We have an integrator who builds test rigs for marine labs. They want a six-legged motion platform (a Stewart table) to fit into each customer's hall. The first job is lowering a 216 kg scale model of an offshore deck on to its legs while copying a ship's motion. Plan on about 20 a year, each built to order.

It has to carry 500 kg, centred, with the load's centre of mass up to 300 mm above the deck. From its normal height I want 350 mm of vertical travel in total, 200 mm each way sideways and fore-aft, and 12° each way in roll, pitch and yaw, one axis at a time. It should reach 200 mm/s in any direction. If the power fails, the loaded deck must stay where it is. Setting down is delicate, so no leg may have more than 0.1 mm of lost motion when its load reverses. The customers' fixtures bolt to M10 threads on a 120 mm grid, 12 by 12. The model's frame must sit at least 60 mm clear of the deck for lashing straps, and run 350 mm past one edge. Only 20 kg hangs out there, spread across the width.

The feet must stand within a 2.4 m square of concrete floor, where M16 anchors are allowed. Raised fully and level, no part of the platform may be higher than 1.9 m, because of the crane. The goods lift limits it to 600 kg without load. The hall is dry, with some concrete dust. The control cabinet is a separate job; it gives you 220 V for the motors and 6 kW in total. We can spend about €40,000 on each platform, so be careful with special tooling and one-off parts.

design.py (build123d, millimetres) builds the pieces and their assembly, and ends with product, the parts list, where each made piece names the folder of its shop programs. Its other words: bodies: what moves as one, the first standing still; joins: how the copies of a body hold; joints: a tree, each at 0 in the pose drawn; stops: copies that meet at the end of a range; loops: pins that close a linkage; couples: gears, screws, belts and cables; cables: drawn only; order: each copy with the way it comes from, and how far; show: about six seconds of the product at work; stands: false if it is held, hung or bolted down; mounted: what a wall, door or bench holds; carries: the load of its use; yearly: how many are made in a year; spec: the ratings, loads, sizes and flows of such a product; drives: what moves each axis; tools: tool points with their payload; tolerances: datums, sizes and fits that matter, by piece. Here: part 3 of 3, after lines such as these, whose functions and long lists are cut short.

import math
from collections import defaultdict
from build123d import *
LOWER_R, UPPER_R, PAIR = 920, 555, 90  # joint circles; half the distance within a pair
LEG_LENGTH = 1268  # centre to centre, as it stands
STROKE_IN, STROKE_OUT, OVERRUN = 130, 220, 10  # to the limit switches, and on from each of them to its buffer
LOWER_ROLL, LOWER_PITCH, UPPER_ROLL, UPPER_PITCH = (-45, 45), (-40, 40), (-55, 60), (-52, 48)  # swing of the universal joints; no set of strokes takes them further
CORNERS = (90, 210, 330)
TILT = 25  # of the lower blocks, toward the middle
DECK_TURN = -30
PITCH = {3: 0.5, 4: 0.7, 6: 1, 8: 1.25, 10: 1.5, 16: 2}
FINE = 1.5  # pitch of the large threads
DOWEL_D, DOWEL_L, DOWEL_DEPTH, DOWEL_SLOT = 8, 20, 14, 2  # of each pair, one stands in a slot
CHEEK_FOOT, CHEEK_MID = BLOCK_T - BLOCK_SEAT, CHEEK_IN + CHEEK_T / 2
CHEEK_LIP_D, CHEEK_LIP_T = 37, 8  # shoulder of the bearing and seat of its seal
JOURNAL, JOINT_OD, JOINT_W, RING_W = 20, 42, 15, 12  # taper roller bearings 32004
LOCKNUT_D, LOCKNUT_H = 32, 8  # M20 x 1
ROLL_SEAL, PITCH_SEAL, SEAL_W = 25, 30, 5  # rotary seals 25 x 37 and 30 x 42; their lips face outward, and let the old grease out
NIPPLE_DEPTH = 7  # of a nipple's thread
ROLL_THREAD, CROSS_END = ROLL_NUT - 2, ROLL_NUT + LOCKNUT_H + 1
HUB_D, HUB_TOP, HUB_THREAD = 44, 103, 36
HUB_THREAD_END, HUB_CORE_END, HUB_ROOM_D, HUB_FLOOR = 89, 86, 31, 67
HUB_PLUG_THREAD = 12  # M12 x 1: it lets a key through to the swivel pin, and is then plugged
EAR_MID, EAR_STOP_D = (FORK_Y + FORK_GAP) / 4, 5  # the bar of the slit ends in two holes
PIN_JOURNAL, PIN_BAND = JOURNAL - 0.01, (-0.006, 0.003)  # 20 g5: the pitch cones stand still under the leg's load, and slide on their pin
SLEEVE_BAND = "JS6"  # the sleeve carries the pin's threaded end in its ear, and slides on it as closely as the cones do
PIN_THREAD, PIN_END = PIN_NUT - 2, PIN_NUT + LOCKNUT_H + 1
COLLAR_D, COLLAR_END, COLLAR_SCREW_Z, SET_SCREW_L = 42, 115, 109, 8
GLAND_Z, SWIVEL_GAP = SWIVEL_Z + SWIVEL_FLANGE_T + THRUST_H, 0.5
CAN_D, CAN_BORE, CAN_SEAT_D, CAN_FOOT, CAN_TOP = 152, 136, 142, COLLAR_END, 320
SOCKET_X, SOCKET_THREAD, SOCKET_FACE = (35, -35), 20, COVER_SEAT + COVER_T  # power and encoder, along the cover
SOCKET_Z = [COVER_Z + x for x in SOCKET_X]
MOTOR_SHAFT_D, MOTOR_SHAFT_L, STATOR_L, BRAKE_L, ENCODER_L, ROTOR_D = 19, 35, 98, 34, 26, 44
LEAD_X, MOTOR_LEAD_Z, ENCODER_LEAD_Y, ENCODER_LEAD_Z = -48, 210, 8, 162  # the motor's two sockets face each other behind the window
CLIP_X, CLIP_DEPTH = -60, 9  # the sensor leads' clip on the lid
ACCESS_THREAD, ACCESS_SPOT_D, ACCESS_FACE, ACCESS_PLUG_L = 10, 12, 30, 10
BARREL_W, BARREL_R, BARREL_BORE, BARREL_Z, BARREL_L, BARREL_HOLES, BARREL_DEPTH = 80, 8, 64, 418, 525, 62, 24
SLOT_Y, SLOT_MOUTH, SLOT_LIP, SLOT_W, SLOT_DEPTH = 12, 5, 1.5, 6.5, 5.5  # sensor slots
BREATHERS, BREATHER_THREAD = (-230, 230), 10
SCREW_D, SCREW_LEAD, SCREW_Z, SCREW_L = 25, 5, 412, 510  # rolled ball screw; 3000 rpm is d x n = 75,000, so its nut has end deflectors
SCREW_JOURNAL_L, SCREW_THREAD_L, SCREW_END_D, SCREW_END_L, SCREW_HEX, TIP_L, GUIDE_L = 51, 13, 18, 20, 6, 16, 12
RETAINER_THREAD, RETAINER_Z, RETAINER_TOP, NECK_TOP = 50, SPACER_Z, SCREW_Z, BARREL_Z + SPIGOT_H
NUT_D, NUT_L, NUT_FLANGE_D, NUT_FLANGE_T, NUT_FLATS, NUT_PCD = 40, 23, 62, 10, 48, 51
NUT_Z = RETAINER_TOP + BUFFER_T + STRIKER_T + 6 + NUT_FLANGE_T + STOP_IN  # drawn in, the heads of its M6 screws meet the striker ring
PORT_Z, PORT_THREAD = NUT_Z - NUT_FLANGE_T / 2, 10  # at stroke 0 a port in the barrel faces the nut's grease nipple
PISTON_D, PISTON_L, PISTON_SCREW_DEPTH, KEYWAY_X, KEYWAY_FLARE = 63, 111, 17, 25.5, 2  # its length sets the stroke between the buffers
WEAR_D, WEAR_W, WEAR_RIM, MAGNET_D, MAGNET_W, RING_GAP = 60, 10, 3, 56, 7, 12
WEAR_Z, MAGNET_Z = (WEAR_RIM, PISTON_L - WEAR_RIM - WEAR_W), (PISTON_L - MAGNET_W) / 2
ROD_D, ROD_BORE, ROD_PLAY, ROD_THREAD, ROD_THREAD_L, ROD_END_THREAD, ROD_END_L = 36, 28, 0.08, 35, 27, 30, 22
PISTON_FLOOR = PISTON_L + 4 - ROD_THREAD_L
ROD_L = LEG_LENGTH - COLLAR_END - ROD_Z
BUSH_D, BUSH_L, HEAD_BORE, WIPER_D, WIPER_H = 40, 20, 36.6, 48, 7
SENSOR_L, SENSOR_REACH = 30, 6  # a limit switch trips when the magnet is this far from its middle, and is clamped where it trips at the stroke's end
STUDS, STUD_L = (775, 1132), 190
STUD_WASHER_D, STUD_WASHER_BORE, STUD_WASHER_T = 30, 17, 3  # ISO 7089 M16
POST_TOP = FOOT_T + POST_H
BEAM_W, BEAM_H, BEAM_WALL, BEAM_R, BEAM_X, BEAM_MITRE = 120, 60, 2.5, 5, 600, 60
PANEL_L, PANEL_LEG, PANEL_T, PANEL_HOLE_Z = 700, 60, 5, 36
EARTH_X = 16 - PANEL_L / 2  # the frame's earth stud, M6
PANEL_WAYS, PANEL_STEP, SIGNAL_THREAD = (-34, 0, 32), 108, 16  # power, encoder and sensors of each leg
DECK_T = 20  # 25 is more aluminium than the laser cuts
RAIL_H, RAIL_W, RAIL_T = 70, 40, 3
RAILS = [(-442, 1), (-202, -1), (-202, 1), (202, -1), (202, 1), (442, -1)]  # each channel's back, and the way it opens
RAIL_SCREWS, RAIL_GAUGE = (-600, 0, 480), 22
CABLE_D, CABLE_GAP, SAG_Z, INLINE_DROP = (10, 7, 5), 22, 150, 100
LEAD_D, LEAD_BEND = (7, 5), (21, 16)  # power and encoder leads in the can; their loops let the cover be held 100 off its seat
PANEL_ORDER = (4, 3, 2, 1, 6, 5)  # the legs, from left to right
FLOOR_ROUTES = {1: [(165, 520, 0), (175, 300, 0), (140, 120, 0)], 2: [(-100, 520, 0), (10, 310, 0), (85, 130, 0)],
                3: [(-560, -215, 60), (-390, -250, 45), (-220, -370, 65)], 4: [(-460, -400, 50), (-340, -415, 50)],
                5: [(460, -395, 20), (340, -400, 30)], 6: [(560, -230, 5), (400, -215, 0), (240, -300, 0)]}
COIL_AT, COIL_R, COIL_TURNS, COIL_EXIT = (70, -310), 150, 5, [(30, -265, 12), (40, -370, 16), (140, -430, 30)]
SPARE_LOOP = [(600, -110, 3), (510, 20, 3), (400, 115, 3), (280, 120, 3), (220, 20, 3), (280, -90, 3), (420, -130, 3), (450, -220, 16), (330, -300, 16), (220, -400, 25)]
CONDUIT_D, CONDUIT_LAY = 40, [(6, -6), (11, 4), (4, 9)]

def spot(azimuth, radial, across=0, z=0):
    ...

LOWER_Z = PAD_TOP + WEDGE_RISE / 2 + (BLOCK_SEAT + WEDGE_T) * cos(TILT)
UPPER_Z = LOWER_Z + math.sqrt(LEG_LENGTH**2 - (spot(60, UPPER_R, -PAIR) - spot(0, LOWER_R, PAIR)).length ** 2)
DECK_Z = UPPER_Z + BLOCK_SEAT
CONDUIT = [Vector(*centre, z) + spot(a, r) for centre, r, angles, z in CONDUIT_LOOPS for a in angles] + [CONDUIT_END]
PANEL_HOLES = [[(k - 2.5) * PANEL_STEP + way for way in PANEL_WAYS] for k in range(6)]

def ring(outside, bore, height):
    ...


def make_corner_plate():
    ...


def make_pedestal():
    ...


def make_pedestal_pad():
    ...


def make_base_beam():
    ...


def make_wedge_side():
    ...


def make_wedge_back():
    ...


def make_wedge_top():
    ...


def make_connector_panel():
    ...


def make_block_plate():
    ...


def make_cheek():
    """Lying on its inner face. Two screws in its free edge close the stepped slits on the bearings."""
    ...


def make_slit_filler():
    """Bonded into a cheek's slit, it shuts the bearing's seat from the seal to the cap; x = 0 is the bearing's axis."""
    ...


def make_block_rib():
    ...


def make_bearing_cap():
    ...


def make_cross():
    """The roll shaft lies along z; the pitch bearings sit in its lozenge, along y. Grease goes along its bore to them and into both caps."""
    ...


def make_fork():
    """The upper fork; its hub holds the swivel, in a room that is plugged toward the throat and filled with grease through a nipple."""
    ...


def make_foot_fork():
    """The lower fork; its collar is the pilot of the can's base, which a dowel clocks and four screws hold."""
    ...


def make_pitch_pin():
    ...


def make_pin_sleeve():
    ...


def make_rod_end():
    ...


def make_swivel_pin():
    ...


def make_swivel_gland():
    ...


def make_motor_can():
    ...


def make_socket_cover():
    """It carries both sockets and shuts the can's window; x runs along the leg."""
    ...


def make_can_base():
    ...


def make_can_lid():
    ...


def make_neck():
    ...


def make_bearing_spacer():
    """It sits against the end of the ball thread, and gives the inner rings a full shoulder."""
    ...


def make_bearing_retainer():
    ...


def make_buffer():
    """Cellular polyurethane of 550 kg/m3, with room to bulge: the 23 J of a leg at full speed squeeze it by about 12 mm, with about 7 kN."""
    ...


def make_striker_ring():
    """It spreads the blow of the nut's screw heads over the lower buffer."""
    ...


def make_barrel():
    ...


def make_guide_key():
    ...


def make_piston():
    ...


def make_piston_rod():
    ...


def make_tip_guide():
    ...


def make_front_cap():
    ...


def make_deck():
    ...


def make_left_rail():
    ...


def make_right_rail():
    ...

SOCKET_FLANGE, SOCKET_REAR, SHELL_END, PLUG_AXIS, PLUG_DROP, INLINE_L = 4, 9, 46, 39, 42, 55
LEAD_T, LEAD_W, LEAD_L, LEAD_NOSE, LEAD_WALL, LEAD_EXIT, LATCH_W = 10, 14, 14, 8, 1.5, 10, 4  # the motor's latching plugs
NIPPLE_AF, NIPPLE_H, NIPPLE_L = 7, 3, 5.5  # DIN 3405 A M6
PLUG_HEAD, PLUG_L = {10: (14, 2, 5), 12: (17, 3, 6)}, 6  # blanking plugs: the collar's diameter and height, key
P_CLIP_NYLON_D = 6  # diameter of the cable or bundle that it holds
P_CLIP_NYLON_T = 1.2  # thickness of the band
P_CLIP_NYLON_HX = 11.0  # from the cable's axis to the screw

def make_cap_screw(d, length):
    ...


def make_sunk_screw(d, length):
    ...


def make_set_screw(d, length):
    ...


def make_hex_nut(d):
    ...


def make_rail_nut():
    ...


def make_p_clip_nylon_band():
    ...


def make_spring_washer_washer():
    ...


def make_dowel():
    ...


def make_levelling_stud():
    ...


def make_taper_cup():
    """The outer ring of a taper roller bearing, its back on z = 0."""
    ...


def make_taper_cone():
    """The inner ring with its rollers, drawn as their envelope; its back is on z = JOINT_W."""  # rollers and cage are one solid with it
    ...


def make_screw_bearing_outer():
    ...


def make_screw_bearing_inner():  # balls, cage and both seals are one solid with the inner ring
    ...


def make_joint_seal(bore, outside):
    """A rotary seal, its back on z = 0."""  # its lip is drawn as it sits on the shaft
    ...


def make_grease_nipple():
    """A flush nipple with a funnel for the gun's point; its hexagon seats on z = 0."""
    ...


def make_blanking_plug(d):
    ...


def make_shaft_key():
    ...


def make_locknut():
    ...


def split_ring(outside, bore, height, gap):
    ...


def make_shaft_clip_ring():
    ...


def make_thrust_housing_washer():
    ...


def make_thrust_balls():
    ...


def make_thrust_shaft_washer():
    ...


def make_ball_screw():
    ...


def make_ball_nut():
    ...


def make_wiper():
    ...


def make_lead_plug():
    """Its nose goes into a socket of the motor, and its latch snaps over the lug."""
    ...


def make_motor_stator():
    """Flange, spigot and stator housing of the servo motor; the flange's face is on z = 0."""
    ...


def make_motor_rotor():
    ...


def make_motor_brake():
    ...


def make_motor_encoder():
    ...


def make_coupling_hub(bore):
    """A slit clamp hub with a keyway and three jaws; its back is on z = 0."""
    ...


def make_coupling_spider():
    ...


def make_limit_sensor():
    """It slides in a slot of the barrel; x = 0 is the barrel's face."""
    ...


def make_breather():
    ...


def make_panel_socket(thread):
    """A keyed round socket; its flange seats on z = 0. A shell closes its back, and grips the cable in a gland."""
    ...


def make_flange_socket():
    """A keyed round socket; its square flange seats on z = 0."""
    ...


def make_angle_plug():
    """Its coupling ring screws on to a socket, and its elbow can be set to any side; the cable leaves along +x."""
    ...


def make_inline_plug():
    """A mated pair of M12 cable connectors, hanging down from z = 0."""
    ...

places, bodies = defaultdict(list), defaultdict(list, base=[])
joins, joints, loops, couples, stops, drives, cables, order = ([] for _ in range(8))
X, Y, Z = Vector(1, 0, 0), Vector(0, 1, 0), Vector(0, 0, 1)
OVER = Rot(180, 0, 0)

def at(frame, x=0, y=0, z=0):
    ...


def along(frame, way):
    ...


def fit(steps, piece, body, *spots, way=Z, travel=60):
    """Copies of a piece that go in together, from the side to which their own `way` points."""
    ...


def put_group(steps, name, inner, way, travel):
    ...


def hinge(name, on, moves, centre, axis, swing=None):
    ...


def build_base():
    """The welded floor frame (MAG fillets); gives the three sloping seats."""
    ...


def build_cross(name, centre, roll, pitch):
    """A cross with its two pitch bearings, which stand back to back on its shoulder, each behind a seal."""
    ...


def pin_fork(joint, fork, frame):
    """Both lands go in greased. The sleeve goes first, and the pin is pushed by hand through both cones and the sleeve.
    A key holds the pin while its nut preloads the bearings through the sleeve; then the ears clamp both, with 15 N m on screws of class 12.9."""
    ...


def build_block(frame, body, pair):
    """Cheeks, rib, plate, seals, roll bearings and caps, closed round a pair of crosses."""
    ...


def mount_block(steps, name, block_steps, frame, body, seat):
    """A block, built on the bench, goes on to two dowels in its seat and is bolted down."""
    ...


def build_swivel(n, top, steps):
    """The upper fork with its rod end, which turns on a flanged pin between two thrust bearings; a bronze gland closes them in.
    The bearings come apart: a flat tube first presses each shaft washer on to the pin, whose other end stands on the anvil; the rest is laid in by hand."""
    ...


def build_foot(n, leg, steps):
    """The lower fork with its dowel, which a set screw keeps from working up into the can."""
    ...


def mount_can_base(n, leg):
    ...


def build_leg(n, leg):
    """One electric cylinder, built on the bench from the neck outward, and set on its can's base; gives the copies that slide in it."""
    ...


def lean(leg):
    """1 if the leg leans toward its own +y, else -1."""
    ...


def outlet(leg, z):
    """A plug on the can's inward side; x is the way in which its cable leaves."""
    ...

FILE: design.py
def cable(d, *way, finish="black rubber"):
    """way: (body, point, heading); where no heading is given, the cable runs on smoothly."""
    through = []
    for k, (body, point, *heading) in enumerate(way):
        ahead = heading[0] if heading else (way[k + 1][1] - point).normalized() + (point - way[k - 1][1]).normalized()
        if not heading and point.Z < min(way[k - 1][1].Z, way[k + 1][1].Z) + 10:
            ahead = Vector(ahead.X, ahead.Y)  # it lies level where it is lowest
        through.append([body, point, ahead.normalized()])
    cables.append({"d": d, "finish": finish, "through": through})


def beside(route, aside, up=0):
    """A way on the base that keeps to one side of a route of (x, y, z)."""
    points = [Vector(p) for p in route]
    ways = [(points[min(k + 1, len(points) - 1)] - points[max(k - 1, 0)]).cross(Z).normalized() for k in range(len(points))]
    return [("base", point + way * aside + Z * up) for point, way in zip(points, ways)]


def floor_way(n, k):
    """Where cable k of leg n lies: the far legs share the conduit, and two cables of leg 6 have their spare length in loops."""
    d, hand = CABLE_D[k], 1 if n % 2 else -1
    if n <= 2:
        across, up = CONDUIT_LAY[k]
        return beside(FLOOR_ROUTES[n], hand * (0, 1, -1)[k] * CABLE_GAP, d / 2) + beside(CONDUIT, -hand * across, up)
    if (n, k) == (6, 1):
        turns = range(8 * COIL_TURNS + 1)
        coil = [Vector(*COIL_AT, d / 2) + spot(45 + 45 * i, COIL_R - 2.5 * i) for i in turns]
        return beside(FLOOR_ROUTES[n][:2], 0, d / 2) + [("base", p) for p in coil] + beside(COIL_EXIT, 0)
    if (n, k) == (6, 2):
        return beside(SPARE_LOOP, 0)
    return beside(FLOOR_ROUTES[n], (1 if n <= 4 else -1) * (1 - k) * CABLE_GAP, d / 2)


def wire_leg(n, leg):
    """The leads in the can and on the barrel, and the three cables that hang from the leg and run to the panel."""
    case, side = f"cylinder {n}", lean(leg)

    def on(x, y, z, *heading):
        return (case, at(leg, x, y, z), *[along(leg, h) for h in heading])

    rear, r, plug, socket = SOCKET_REAR - SOCKET_FACE, LEAD_BEND[0], MOTOR_LEAD_Z - LEAD_EXIT, SOCKET_Z[0]
    cable(LEAD_D[0], on(LEAD_X, LEAD_W / 2, plug, Y), on(LEAD_X, r, plug, Y), on(LEAD_X + 2, 2 * r, plug + r, Z), on(LEAD_X + 2, 2 * r, socket + r, Z),
          on(LEAD_X + 2, r, socket + 2 * r, -Y), on(LEAD_X + 2, -r, socket + 2 * r, -Y), on(rear + r, -2 * r, socket + r, -Z), on(rear + r, -r, socket, Y),
          on(rear, 0, socket, -X))
    r, plug, socket, y = LEAD_BEND[1], ENCODER_LEAD_Z + LEAD_EXIT, SOCKET_Z[1], ENCODER_LEAD_Y + LEAD_W / 2
    cable(LEAD_D[1], on(LEAD_X, y, plug, Y), on(LEAD_X, y + r, plug - r, -Z), on(LEAD_X, y, plug - 2 * r, -Y), on(rear + r, -r, socket - 2 * r, -Y),
          on(rear + r, -2 * r, socket - r, Z), on(rear + r, -r, socket, Y), on(rear, 0, socket, -X))
    clip = leg * Pos(CLIP_X, side * P_CLIP_NYLON_HX, CAN_TOP) * Rot(0, 0, -90 * side)
    fit(order, "Lead clip", case, clip, travel=20)
    fit(order, "Screw M4x10", case, clip * Pos(P_CLIP_NYLON_HX, 0, 2 * P_CLIP_NYLON_T + 0.2), travel=20)
    hang = at(leg, *spot(180 - 35 * side, CAN_D / 2 + 12, 0, CAN_TOP)) - Z * INLINE_DROP
    for y, z in SENSORS:
        slot, held, level = SLOT_DEPTH - 2 - BARREL_W / 2, side * P_CLIP_NYLON_HX + y / 8, CAN_TOP + P_CLIP_NYLON_T + P_CLIP_NYLON_D / 2
        cable(3, on(slot, y, z - SENSOR_L / 2, -Z), on(slot, y, BARREL_Z + 45, -Z), on(-BARREL_W / 2 - 4, y, BARREL_Z + 10, -Z), on(CLIP_X + 17, held, level + 12, -Z),
              on(CLIP_X + 5, held, level, -X), on(4 - CAN_D / 2, held, level, -X), (case, hang + along(leg, Y) * y / 6, -Z))
    starts = []
    for piece, z in zip(("Power", "Encoder"), SOCKET_Z):
        plug = outlet(leg, z)
        fit(order, f"{piece} plug", case, plug, travel=30)
        starts.append((case, at(plug, PLUG_DROP, 0, PLUG_AXIS), along(plug, X)))
    fit(order, "Sensor plug", case, Pos(hang), way=-Z, travel=20)
    starts.append((case, hang - Z * INLINE_L, -Z))
    inward = spot(CORNERS[(n - 1) // 2], -1)
    for k, start in enumerate(starts):
        socket = at(PANEL, PANEL_HOLES[PANEL_ORDER.index(n)][k], SHELL_END, PANEL_HOLE_Z)
        sag = Vector(start[1].X, start[1].Y, SAG_Z) + inward * 30
        cable(CABLE_D[k], start, ("base", sag, inward * 0.7 - Z), *floor_way(n, k), ("base", socket + Vector(0, 82, -14)), ("base", socket, -Y))


def build_deck(uppers):
    """The deck with its rails, its three blocks and their forks, built on the bench."""
    steps, frame = [], Pos(0, 0, DECK_Z) * Rot(0, 0, DECK_TURN)
    deck = fit(steps, "Deck", "deck", frame)
    for y, way in RAILS:
        fit(steps, "Left rail" if way > 0 else "Right rail", "deck", frame * Pos(0, y, DECK_T + RAIL_H / 2) * Rot(-90 * way, 0, 0), way=-Y * way, travel=RAIL_H + 10)
        holes = [(x, y + way * RAIL_GAUGE) for x in RAIL_SCREWS]
        fit(steps, "Rail nut", "deck", *[frame * Pos(i, j, DECK_T + RAIL_T) for i, j in holes], way=Y * way, travel=RAIL_W)
        fit(steps, "Screw M8x35", "deck", *[frame * Pos(i, j, 0) * OVER for i, j in holes])
    for k, block in enumerate(UPPER_BLOCKS):
        mount_block(steps, f"upper block {k + 1}", build_block(block, "deck", uppers[k]), block, "deck", deck)
    return steps


LOWER_BLOCKS = [Rot(0, 0, a) * Pos(LOWER_R, 0, LOWER_Z) * Rot(0, -TILT, 0) for a in CORNERS]
UPPER_BLOCKS = [Rot(0, 0, a + 60) * Pos(UPPER_R, 0, UPPER_Z) * OVER for a in CORNERS]
PANEL = Pos(0, BEAM_R + 4 - BEAM_X - BEAM_W / 2, POST_TOP)
PLUG_TURN, DOCKING = 25, 40
SENSORS = [(y, NUT_Z + MAGNET_Z + MAGNET_W / 2 + stroke) for y, stroke in ((SLOT_Y, -STROKE_IN - SENSOR_REACH), (-SLOT_Y, STROKE_OUT + SENSOR_REACH))]
FORK_BODY = {f"{end} {n}": f"{body} {n}" for end, body in (("lower", "cylinder"), ("upper", "rod fork")) for n in range(1, 7)}
beams, legs = [], []


def universal(name, block, side, toward):
    """A joint of a block, turned toward the far end of its leg: the cross, and the frame of its fork."""
    centre, roll = at(block, 0, side * PAIR), along(block, X)
    way = (toward - centre).normalized()
    across = way.cross(roll).normalized()
    return build_cross(name, centre, roll, across * side), Plane(centre, across.cross(way), way).location


def build_platform():
    seats, uppers, drawn_in = build_base(), defaultdict(list), {}
    for k, (block, seat) in enumerate(zip(LOWER_BLOCKS, seats)):
        pair = []
        for side in (-1, 1):
            n, above = len(legs) + 1, k if side > 0 else (k - 1) % 3
            low, leg = universal(f"lower {n}", block, side, at(UPPER_BLOCKS[above], 0, side * PAIR))
            high, top = universal(f"upper {n}", UPPER_BLOCKS[above], side, low["centre"])
            pin_fork(low, build_foot(n, leg, low["steps"]), leg)
            pin_fork(high, build_swivel(n, top, high["steps"]), top)
            pair.append(low)
            uppers[above].append(high)
            legs.append((n, leg, side, low, high))
        mount_block(order, f"lower block {k + 1}", build_block(block, "base", pair), block, "base", seat)
    for n, leg, side, low, high in legs:
        hinge(f"lower roll {n}", "base", f"lower {n} cross", low["centre"], low["roll"], LOWER_ROLL)
        hinge(f"lower pitch {n}", f"lower {n} cross", f"cylinder {n}", low["centre"], low["pitch"], LOWER_PITCH)
        mount_can_base(n, leg)
        drawn_in.update({name: along(leg, Z * -DOCKING) for name in build_leg(n, leg)})
        hinge(f"upper pitch {n}", f"rod fork {n}", f"upper {n} cross", high["centre"], high["pitch"], [side * a for a in UPPER_PITCH])
        if n == 1:
            hinge("upper roll 1", "upper 1 cross", "deck", high["centre"], high["roll"], UPPER_ROLL)
        else:
            for end in (-1, 1):  # one for each roll bearing
                loops.append({"between": [f"upper {n} cross", "deck"], "at": high["centre"] + high["roll"] * end * CHEEK_MID, "axis": high["roll"]})
    for n, leg, *_ in legs:
        wire_leg(n, leg)
    # the deck hangs on a hoist over the drawn-in rods; each rod is run out on to its rod end, which turns in its swivel and is screwed home with 100 N m,
    # while a second spanner on the rod's flats keeps that torque off the piston and its key
    put_group(order, "deck", build_deck(uppers), Z, 100)
    order[-1]["aside"] = drawn_in
    stud, shell = at(PANEL, EARTH_X, PANEL_T + 6, PANEL_HOLE_Z), at(PANEL, PANEL_HOLES[0][0] + 1 - SOCKET_THREAD / 2, SHELL_END - 18, PANEL_HOLE_Z)
    cable(3, ("base", stud, Y), ("base", shell, X), finish="#7fae2b plastic")
    conduit = beside(CONDUIT, 0)  # a corrugated tube round the far legs' cables, drawn smooth and solid
    cable(CONDUIT_D, (*conduit[0], conduit[1][1] - conduit[0][1]), *conduit[1:-1], (*conduit[-1], conduit[-1][1] - conduit[-2][1]), finish="#303332 plastic")


def strokes(shift=(0, 0, 0), turn=(0, 0, 0)):
    """The six strokes that shift the deck and turn it about the middle of its joints."""
    move = Pos(0, 0, UPPER_Z) * Location(shift, turn) * Pos(0, 0, -UPPER_Z)
    return {f"leg {n}": round((at(move, *high["centre"]) - low["centre"]).length - LEG_LENGTH, 1) for n, _, _, low, high in legs}


build_platform()

if __name__ == "__main__":
    def copies(piece, shape):
        return [place * shape for place in places[piece]]

    assembly = Compound(children=[
        *copies("Corner plate", make_corner_plate()),  # Corner plate
        *copies("Pedestal", make_pedestal()),  # Pedestal
        *copies("Pedestal pad", make_pedestal_pad()),  # Pedestal pad
        *copies("Base beam", make_base_beam()),  # Base beam
        *copies("Wedge side", make_wedge_side()),  # Wedge side
        *copies("Wedge back", make_wedge_back()),  # Wedge back
        *copies("Wedge top", make_wedge_top()),  # Wedge top
        *copies("Connector panel", make_connector_panel()),  # Connector panel
        *copies("Block plate", make_block_plate()),  # Block plate
        *copies("Cheek", make_cheek()),  # Cheek
        *copies("Slit filler", make_slit_filler()),  # Slit filler
        *copies("Block rib", make_block_rib()),  # Block rib
        *copies("Bearing cap", make_bearing_cap()),  # Bearing cap
        *copies("Cross", make_cross()),  # Cross
        *copies("Fork", make_fork()),  # Fork
        *copies("Pitch pin", make_pitch_pin()),  # Pitch pin
        *copies("Pin sleeve", make_pin_sleeve()),  # Pin sleeve
        *copies("Foot fork", make_foot_fork()),  # Foot fork
        *copies("Rod end", make_rod_end()),  # Rod end
        *copies("Swivel pin", make_swivel_pin()),  # Swivel pin
        *copies("Swivel gland", make_swivel_gland()),  # Swivel gland
        *copies("Motor can", make_motor_can()),  # Motor can
        *copies("Socket cover", make_socket_cover()),  # Socket cover
        *copies("Can base", make_can_base()),  # Can base
        *copies("Can lid", make_can_lid()),  # Can lid
        *copies("Neck", make_neck()),  # Neck
        *copies("Bearing spacer", make_bearing_spacer()),  # Bearing spacer
        *copies("Bearing retainer", make_bearing_retainer()),  # Bearing retainer
        *copies("Buffer", make_buffer()),  # Buffer
        *copies("Striker ring", make_striker_ring()),  # Striker ring
        *copies("Barrel", make_barrel()),  # Barrel
        *copies("Guide key", make_guide_key()),  # Guide key
        *copies("Piston", make_piston()),  # Piston
        *copies("Piston rod", make_piston_rod()),  # Piston rod
        *copies("Tip guide", make_tip_guide()),  # Tip guide
        *copies("Front cap", make_front_cap()),  # Front cap
        *copies("Deck", make_deck()),  # Deck
        *copies("Left rail", make_left_rail()),  # Left rail
        *copies("Right rail", make_right_rail()),  # Right rail
        *copies("Motor stator", make_motor_stator()),  # Motor stator
        *copies("Motor rotor", make_motor_rotor()),  # Motor rotor
        *copies("Motor brake", make_motor_brake()),  # Motor brake
        *copies("Motor encoder", make_motor_encoder()),  # Motor encoder
        *copies("Coupling motor hub", make_coupling_hub(MOTOR_SHAFT_D)),  # Coupling motor hub
        *copies("Coupling screw hub", make_coupling_hub(SCREW_END_D)),  # Coupling screw hub
        *copies("Coupling spider", make_coupling_spider()),  # Coupling spider
        *copies("Ball screw", make_ball_screw()),  # Ball screw
        *copies("Ball nut", make_ball_nut()),  # Ball nut
        *copies("Screw bearing outer ring", make_screw_bearing_outer()),  # Screw bearing outer ring
        *copies("Screw bearing inner ring", make_screw_bearing_inner()),  # Screw bearing inner ring
        *copies("Joint bearing outer ring", make_taper_cup()),  # Joint bearing outer ring
        *copies("Joint bearing inner ring", make_taper_cone()),  # Joint bearing inner ring
        *copies("Swivel bearing housing washer", make_thrust_housing_washer()),  # Swivel bearing housing washer
        *copies("Swivel bearing balls", make_thrust_balls()),  # Swivel bearing balls
        *copies("Swivel bearing shaft washer", make_thrust_shaft_washer()),  # Swivel bearing shaft washer
        *copies("Locknut", make_locknut()),  # Locknut
        *copies("Painted locknut", make_locknut()),  # Painted locknut
        *copies("Roll seal", make_joint_seal(ROLL_SEAL, CHEEK_LIP_D)),  # Roll seal
        *copies("Pitch seal", make_joint_seal(PITCH_SEAL, JOINT_OD)),  # Pitch seal
        *copies("Grease nipple", make_grease_nipple()),  # Grease nipple
        *copies("Shaft key", make_shaft_key()),  # Shaft key
        *copies("Shaft circlip", make_shaft_clip_ring()),  # Shaft circlip
        *copies("Wear ring", split_ring(BARREL_BORE - 0.2, WEAR_D, WEAR_W - 0.2, RING_GAP)),  # Wear ring
        *copies("Magnet ring", split_ring(PISTON_D - 1, MAGNET_D, MAGNET_W - 0.2, RING_GAP)),  # Magnet ring
        *copies("Rod bush", ring(BUSH_D, ROD_D, BUSH_L)),  # Rod bush
        *copies("Wiper", make_wiper()),  # Wiper
        *copies("Limit sensor", make_limit_sensor()),  # Limit sensor
        *copies("Breather", make_breather()),  # Breather
        *copies("Port plug", make_blanking_plug(PORT_THREAD)),  # Port plug
        *copies("Swivel plug", make_blanking_plug(HUB_PLUG_THREAD)),  # Swivel plug
        *copies("Power lead plug", make_lead_plug()),  # Power lead plug
        *copies("Encoder lead plug", make_lead_plug()),  # Encoder lead plug
        *copies("Power socket", make_flange_socket()),  # Power socket
        *copies("Encoder socket", make_flange_socket()),  # Encoder socket
        *copies("Power panel socket", make_panel_socket(SOCKET_THREAD)),  # Power panel socket
        *copies("Encoder panel socket", make_panel_socket(SOCKET_THREAD)),  # Encoder panel socket
        *copies("Sensor panel socket", make_panel_socket(SIGNAL_THREAD)),  # Sensor panel socket
        *copies("Sensor plug", make_inline_plug()),  # Sensor plug
        *copies("Power plug", make_angle_plug()),  # Power plug
        *copies("Encoder plug", make_angle_plug()),  # Encoder plug
        *copies("Lead clip", make_p_clip_nylon_band()),  # Lead clip
        *copies("Levelling stud", make_levelling_stud()),  # Levelling stud
        *copies("Stud washer", ring(STUD_WASHER_D, STUD_WASHER_BORE, STUD_WASHER_T)),  # Stud washer
        *copies("Stud nut", make_hex_nut(16)),  # Stud nut
        *copies("Rail nut", make_rail_nut()),  # Rail nut
        *copies("Earth lock washer", make_spring_washer_washer()),  # Earth lock washer
        *copies("Earth nut", make_hex_nut(6)),  # Earth nut
        *copies("Earth screw M6x20", make_cap_screw(6, 20)),  # Earth screw M6x20
        *copies("Dowel", make_dowel()),  # Dowel
        *copies("Set screw", make_set_screw(6, SET_SCREW_L)),  # Set screw
        *copies("Access plug", make_set_screw(ACCESS_THREAD, ACCESS_PLUG_L)),  # Access plug
        *copies("Sunk screw M4x12", make_sunk_screw(4, 12)),  # Sunk screw M4x12
        *copies("Sunk screw M10x30", make_sunk_screw(10, 30)),  # Sunk screw M10x30
        *copies("Screw M3x8", make_cap_screw(3, 8)),  # Screw M3x8
        *copies("Screw M4x10", make_cap_screw(4, 10)),  # Screw M4x10
        *copies("Screw M6x20", make_cap_screw(6, 20)),  # Screw M6x20
        *copies("Painted screw M6x20", make_cap_screw(6, 20)),  # Painted screw M6x20
        *copies("Screw M6x25", make_cap_screw(6, 25)),  # Screw M6x25
        *copies("Screw M8x30", make_cap_screw(8, 30)),  # Screw M8x30
        *copies("Screw M8x35", make_cap_screw(8, 35)),  # Screw M8x35
        *copies("Screw M8x45", make_cap_screw(8, 45)),  # Screw M8x45
        *copies("Tie screw M8x200", make_cap_screw(8, 200)),  # Tie screw M8x200
        *copies("Screw M10x25", make_cap_screw(10, 25)),  # Screw M10x25
    ])

YELLOW, BLACK, GREY = "#e0a010 paint", "#16181b paint", "#8b8d8b paint"
S235, S355, CRMO, AL = "mild steel S235", "structural steel S355", "alloy steel 42CrMo4", "aluminium 6061-T6"
MOTOR = "AC servo motor 1 kW 220 V, 3.18 N m, 9.55 N m peak, 3000 rpm, 80 flange, with 24 V holding brake 5 N m, winding thermistor and 23-bit absolute encoder"
BALL_SCREW = "ball screw and high-speed end-deflector nut 25 x 5, d x n 130000, thread 510 long, 16.2 kN, with light preload"
COUPLING = "backlash-free jaw coupling 40 x 52 with keyed clamp hubs, bores 19 and 18, 17 N m"
JOINT_BEARING, SCREW_BEARING = "taper roller bearing 32004, 20 x 42 x 15, greased", "angular contact ball bearing 7204 B 2RS, 20 x 47 x 14, greased for life, for pairing with light preload"
SWIVEL_BEARING, LOCKNUT = "thrust ball bearing 51103, 17 x 30 x 9, greased", "self-locking slotted bearing nut M20x1, 32 x 8"
POWER_SOCKET, ENCODER_SOCKET = "keyed panel socket M23, 6 pins, 630 V 28 A", "keyed panel socket M23, 12 pins, shielded, 160 V 7 A"
SHELL, FLANGE = ", with back shell and cable gland", ", with square flange"


def thread(male, d, pitch, z0, z1):
    return {"male": male, "d": d, "pitch": pitch, "from": [0, 0, z0], "to": [0, 0, z1]}


def made(name, material, finish, *threads):
    return {name: {"folder": name.lower().replace(" ", "_"), "material": material, "finish": finish, **({"threads": list(threads)} if threads else {})}}


def bought(name, what, material, finish, grams, *threads, **more):
    return {name: {"bought": what, "material": material, "finish": finish, "grams": grams, **({"threads": list(threads)} if threads else {}), **more}}


REAR_THREAD = thread(True, SOCKET_THREAD, FINE, -SOCKET_REAR, 0)
NIPPLE_THREAD = {"male": False, "d": 6, "pitch": PITCH[6], "from": [-NUT_FLATS / 2, 0, PORT_Z - NUT_Z], "to": [NIPPLE_DEPTH - NUT_FLATS / 2, 0, PORT_Z - NUT_Z]}

product = {
    "name": "Six-axis Stewart motion platform",
    "yearly": 20,
    "pieces": {
        **made("Corner plate", S235, BLACK), **made("Pedestal", S235, BLACK), **made("Pedestal pad", S235, BLACK), **made("Base beam", S235, GREY),
        **made("Wedge side", S235, YELLOW), **made("Wedge back", S235, YELLOW), **made("Wedge top", S235, YELLOW), **made("Connector panel", S235, GREY),
        **made("Block plate", S355, YELLOW), **made("Cheek", S355, YELLOW), **made("Block rib", S355, YELLOW), **made("Bearing cap", S235, YELLOW),
        **made("Cross", CRMO, YELLOW, thread(True, JOURNAL, 1, ROLL_THREAD, CROSS_END), thread(True, JOURNAL, 1, -CROSS_END, -ROLL_THREAD)),
        **made("Fork", "steel C45", YELLOW, thread(False, HUB_THREAD, FINE, HUB_THREAD_END, HUB_TOP)),
        **made("Pitch pin", CRMO, YELLOW, thread(True, JOURNAL, 1, PIN_THREAD, PIN_END)), **made("Pin sleeve", CRMO, YELLOW),
        **made("Foot fork", "steel C45", YELLOW),
        **made("Rod end", CRMO, YELLOW, thread(True, ROD_END_THREAD, FINE, COLLAR_END + 3, COLLAR_END + ROD_END_L)),
        **made("Swivel pin", CRMO, "steel"),
        **made("Swivel gland", "phosphor bronze", "bronze", thread(True, HUB_THREAD, FINE, GLAND_Z, HUB_TOP - SWIVEL_GAP)),
        **made("Motor can", AL, BLACK), **made("Can base", AL, BLACK), **made("Can lid", AL, BLACK), **made("Socket cover", S235, BLACK),
        **made("Neck", AL, BLACK, thread(False, RETAINER_THREAD, FINE, RETAINER_Z - 0.75, RETAINER_TOP)), **made("Front cap", AL, BLACK),
        **made("Bearing spacer", "steel C45", "steel"),
        **made("Bearing retainer", "steel C45", "blackened steel", thread(True, RETAINER_THREAD, FINE, RETAINER_Z, RETAINER_TOP)),
        **made("Buffer", "foam", "#d9c98f plastic"), **made("Striker ring", S355, "zinc steel"),
        **made("Barrel", "aluminium 6063-T6", "aluminium"), **made("Guide key", "phosphor bronze", "bronze"),
        **made("Piston", AL, "aluminium", thread(False, ROD_THREAD, FINE, PISTON_FLOOR + 3, PISTON_L)),
        **made("Piston rod", "steel C45", "chrome", thread(True, ROD_THREAD, FINE, 0, ROD_THREAD_L - 3),
               thread(False, ROD_END_THREAD, FINE, ROD_L - ROD_END_L - 1, ROD_L)),
        **made("Tip guide", "acetal (POM)", "white plastic"), **made("Deck", AL, "#c9ccc8 paint"),
        **made("Left rail", S235, "#2b2f2c paint"), **made("Right rail", S235, "#2b2f2c paint"), **made("Slit filler", "rubber NBR", "black rubber"),
        **bought("Motor stator", MOTOR, "steel", "black paint", 1900), **bought("Motor rotor", MOTOR, "steel", "steel", 830),
        **bought("Motor brake", MOTOR, "steel", "dark grey paint", 680), **bought("Motor encoder", MOTOR, "plastic", "#b0281e plastic", 130),
        **bought("Coupling motor hub", COUPLING, "aluminium", "aluminium", 60), **bought("Coupling screw hub", COUPLING, "aluminium", "aluminium", 62),
        **bought("Coupling spider", COUPLING, "polyurethane 98 shore a", "red plastic", 8),
        **bought("Ball screw", BALL_SCREW, "bearing steel", "bright steel", 1990, thread(True, SCREW_D, SCREW_LEAD, 0, SCREW_L),
                 thread(True, JOURNAL, 1, -SCREW_JOURNAL_L, SCREW_THREAD_L - SCREW_JOURNAL_L)),
        **bought("Ball nut", BALL_SCREW, "bearing steel", "grey steel", 275, thread(False, SCREW_D, SCREW_LEAD, -NUT_FLANGE_T, NUT_L), NIPPLE_THREAD),
        **bought("Screw bearing outer ring", SCREW_BEARING, "bearing steel 100Cr6", "ground steel", 50),
        **bought("Screw bearing inner ring", SCREW_BEARING, "bearing steel 100Cr6", "ground steel", 60),
        **bought("Joint bearing outer ring", JOINT_BEARING, "bearing steel 100Cr6", "ground steel", 35),
        **bought("Joint bearing inner ring", JOINT_BEARING, "bearing steel 100Cr6", "ground steel", 62),
        **bought("Swivel bearing housing washer", SWIVEL_BEARING, "bearing steel 100Cr6", "ground steel", 9.6),
        **bought("Swivel bearing balls", SWIVEL_BEARING, "bearing steel 100Cr6 balls in a pressed steel cage", "bright steel", 6.5),
        **bought("Swivel bearing shaft washer", SWIVEL_BEARING, "bearing steel 100Cr6", "ground steel", 9.9),
        **bought("Locknut", LOCKNUT, "steel", "blackened steel", 25, thread(False, JOURNAL, 1, 0, LOCKNUT_H)),
        **bought("Painted locknut", LOCKNUT, "steel", YELLOW, 25, thread(False, JOURNAL, 1, 0, LOCKNUT_H)),
        **bought("Roll seal", "rotary shaft seal 25 x 37 x 5, type A, nbr", "rubber", "black rubber", 6),
        **bought("Pitch seal", "rotary shaft seal 30 x 42 x 5, type A, nbr", "rubber", "black rubber", 7),
        **bought("Grease nipple", "flush grease nipple M6, DIN 3405 A", "zinc steel", "zinc steel", 2, thread(True, 6, PITCH[6], -NIPPLE_L, 0)),
        **bought("Shaft key", "parallel key DIN6885 A 6 x 6 x 14, steel C45", "steel C45", "bright steel", 3.59),
        **bought("Shaft circlip", "shaft circlip DIN 471 20 x 1.2, groove 19 x 1.3", "spring steel", "blackened spring steel", 1.3),
        **bought("Wear ring", "split piston guide ring 64 x 60 x 9.8", "acetal (POM)", "#e8dcae plastic", 5, flexible=True),
        **bought("Magnet ring", "split rubber magnet ring 62 x 56 x 6.8", "rubber", "dark grey plastic", 13),
        **bought("Rod bush", "wrapped composite bush 36 x 40 x 20", "mild steel strip with sintered bronze and PTFE lining", "bronze", 36),
        **bought("Wiper", "metal-cased rod wiper 36 x 48 x 7/10", "rubber NBR", "black rubber", 12),
        **bought("Limit sensor", "magnetic limit switch for T-slot, 24 V PNP, with clamp screw", "plastic", "black plastic", 10),
        **bought("Breather", "sintered breather plug M10x1", "brass", "brass", 7, thread(True, BREATHER_THREAD, 1, -5.5, 0)),
        **bought("Port plug", "collared blanking plug M10x1, hexagon socket 5", "brass", "nickel", 6, thread(True, PORT_THREAD, 1, -PLUG_L, 0)),
        **bought("Swivel plug", "collared blanking plug M12x1, hexagon socket 6", "brass", "nickel", 10, thread(True, HUB_PLUG_THREAD, 1, -PLUG_L, 0)),
        **bought("Power socket", POWER_SOCKET + FLANGE, "brass", "nickel", 45, thread(True, SOCKET_THREAD + 3, 1, 8, 18)),
        **bought("Encoder socket", ENCODER_SOCKET + FLANGE, "brass", "nickel", 45, thread(True, SOCKET_THREAD + 3, 1, 8, 18)),
        **bought("Power lead plug", "keyed latching cable plug, 6 pins, 600 V 20 A", "pa6", "black plastic", 4),
        **bought("Encoder lead plug", "keyed latching cable plug, 9 pins, 125 V 2 A", "pa6", "white plastic", 4),
        **bought("Power panel socket", POWER_SOCKET + SHELL, "brass", "nickel", 80, REAR_THREAD),
        **bought("Encoder panel socket", ENCODER_SOCKET + SHELL, "brass", "nickel", 80, REAR_THREAD),
        **bought("Sensor panel socket", "keyed panel socket M16, 4 pins, 250 V 4 A" + SHELL, "brass", "nickel", 45, thread(True, SIGNAL_THREAD, FINE, -SOCKET_REAR, 0)),
        **bought("Sensor plug", "keyed in-line cable plug and coupler M12, 4 pins, 250 V 4 A", "plastic", "black plastic", 24),
        **bought("Power plug", "keyed angled cable plug M23, 6 pins, 630 V 28 A", "zinc", "black paint", 120, thread(False, SOCKET_THREAD + 3, 1, 8, 18)),
        **bought("Encoder plug", "keyed angled cable plug M23, 12 pins, shielded, 160 V 7 A", "zinc", "black paint", 120, thread(False, SOCKET_THREAD + 3, 1, 8, 18)),
        **bought("Lead clip", "nylon P-clip 6 mm, 10 wide, M4, black", "pa6", "black plastic", 0.65, flexible=True),
        **bought("Earth lock washer", "spring lock washer M6, DIN 127 B, 6.1 x 11.8 x 1.6", "zinc steel", "zinc steel", 0.855),
        "Levelling stud": {"bought": f"ROD M16x{STUD_L}"}, "Stud washer": {"bought": "ISO7089 M16"}, "Stud nut": {"bought": "ISO4032 M16"},
        "Rail nut": {"bought": "ISO7040 M8"}, "Earth nut": {"bought": "ISO4032 M6"}, "Dowel": {"bought": f"ISO2338 {DOWEL_D}x{DOWEL_L}"}, "Set screw": {"bought": f"ISO4026 M6x{SET_SCREW_L}"},
        **{name: {"bought": ("ISO10642 " if name.startswith("Sunk") else "ISO4762 ") + name.split()[-1]} for name in places if "crew M" in name},
        "Painted screw M6x20": {"bought": "ISO4762 M6x20", "finish": YELLOW}, "Screw M10x25": {"bought": "ISO4762 M10x25", "finish": "grey steel"},
        "Access plug": {"bought": f"ISO4026 M{ACCESS_THREAD}x{ACCESS_PLUG_L}", "finish": "blackened steel"},
    },
    "bodies": bodies, "joins": joins, "joints": joints, "loops": loops, "couples": couples, "stops": stops, "drives": drives,
    "tools": [{"on": "Deck-1", "at": [0, 0, DECK_Z + DECK_T], "payload_kg": 500}],
    # The cabinet stands apart: three-phase 380 V with neutral, through isolator, 25 A breaker, residual current device, filter and contactor
    # to six servo drives, two on each phase, each with its breaker, overload trip and braking resistor, and to a fused 24 V 10 A supply.
    # Motor rail: 220 V from its own drive, 6.5 A rated and 20 A peak; three phases and earth, 1.5 mm2, in the 10 mm cable and the 6-pin plug.
    # Brake rail: 24 V 0.5 A a leg, from the drive's brake output, on the other two cores of that cable; without current the brake is on.
    # Encoder rail: 5 V 0.15 A, the serial line and the winding's thermistor, from the drive's encoder input, in the shielded 7 mm cable and the 12-pin plug.
    # Each motor's heat leaves through its flange into lid, can, neck and barrel, 0.3 m2 of aluminium; in a long standstill the brakes hold the deck.
    # Sensor rail: 24 V 20 mA; both limit switches of a leg reach the drive's limit inputs through the in-line plug and the 5 mm cable.
    # Earth: each motor and its can are earthed through their own cable, whose earth pin is bonded to the socket's shell and so to the cover,
    # on bare seats; the stud on the panel bonds the frame to the cabinet and the sockets.
    # The two-channel stop button and the gate of the fence round the table take the torque off all six drives, open the contactor and drop the brakes.
    "cables": cables,
    # All screws, the access plugs and the large threads go in with medium thread lock. Last, the twelve joint centres are measured for the controller.
    # Where no other torque is given, screws that bear on aluminium or go into it take 8 N m (M6), 20 N m (M8) and 40 N m (M10).
    "order": order,
    "show": [{"move": strokes(shift, turn), "seconds": seconds} for shift, turn, seconds in (
        ((0, 0, 220), (0, 0, 0), 1),  # lift the model
        ((-180, 0, 60), (0, -8, 0), 1),  # surge and pitch
        ((0, 180, 60), (-8, 0, 0), 1),  # sway and roll
        ((0, 0, 40), (0, 0, 15), 1),  # yaw
        ((0, 0, -150), (0, 0, 0), 1.2),  # set it down
        ((0, 0, 0), (0, 0, 0), 0.8))],
    "stands": False, "mounted": [f"Corner plate-{k + 1}" for k in range(len(CORNERS))],  # anchored to the floor
    "tolerances": {"Pitch pin": {"features": [{"at": [PIN_JOURNAL / 2, 0, 0], "size": PIN_BAND}]},
                   "Pin sleeve": {"features": [{"at": [JOURNAL / 2, 0, EAR_MID], "size": SLEEVE_BAND}]}},
    "carries": [{"on": ["Deck-1"], "newtons": 4900}],
    "spec": {"grams": 430000, "volts": 220, "watts": 6000},
}
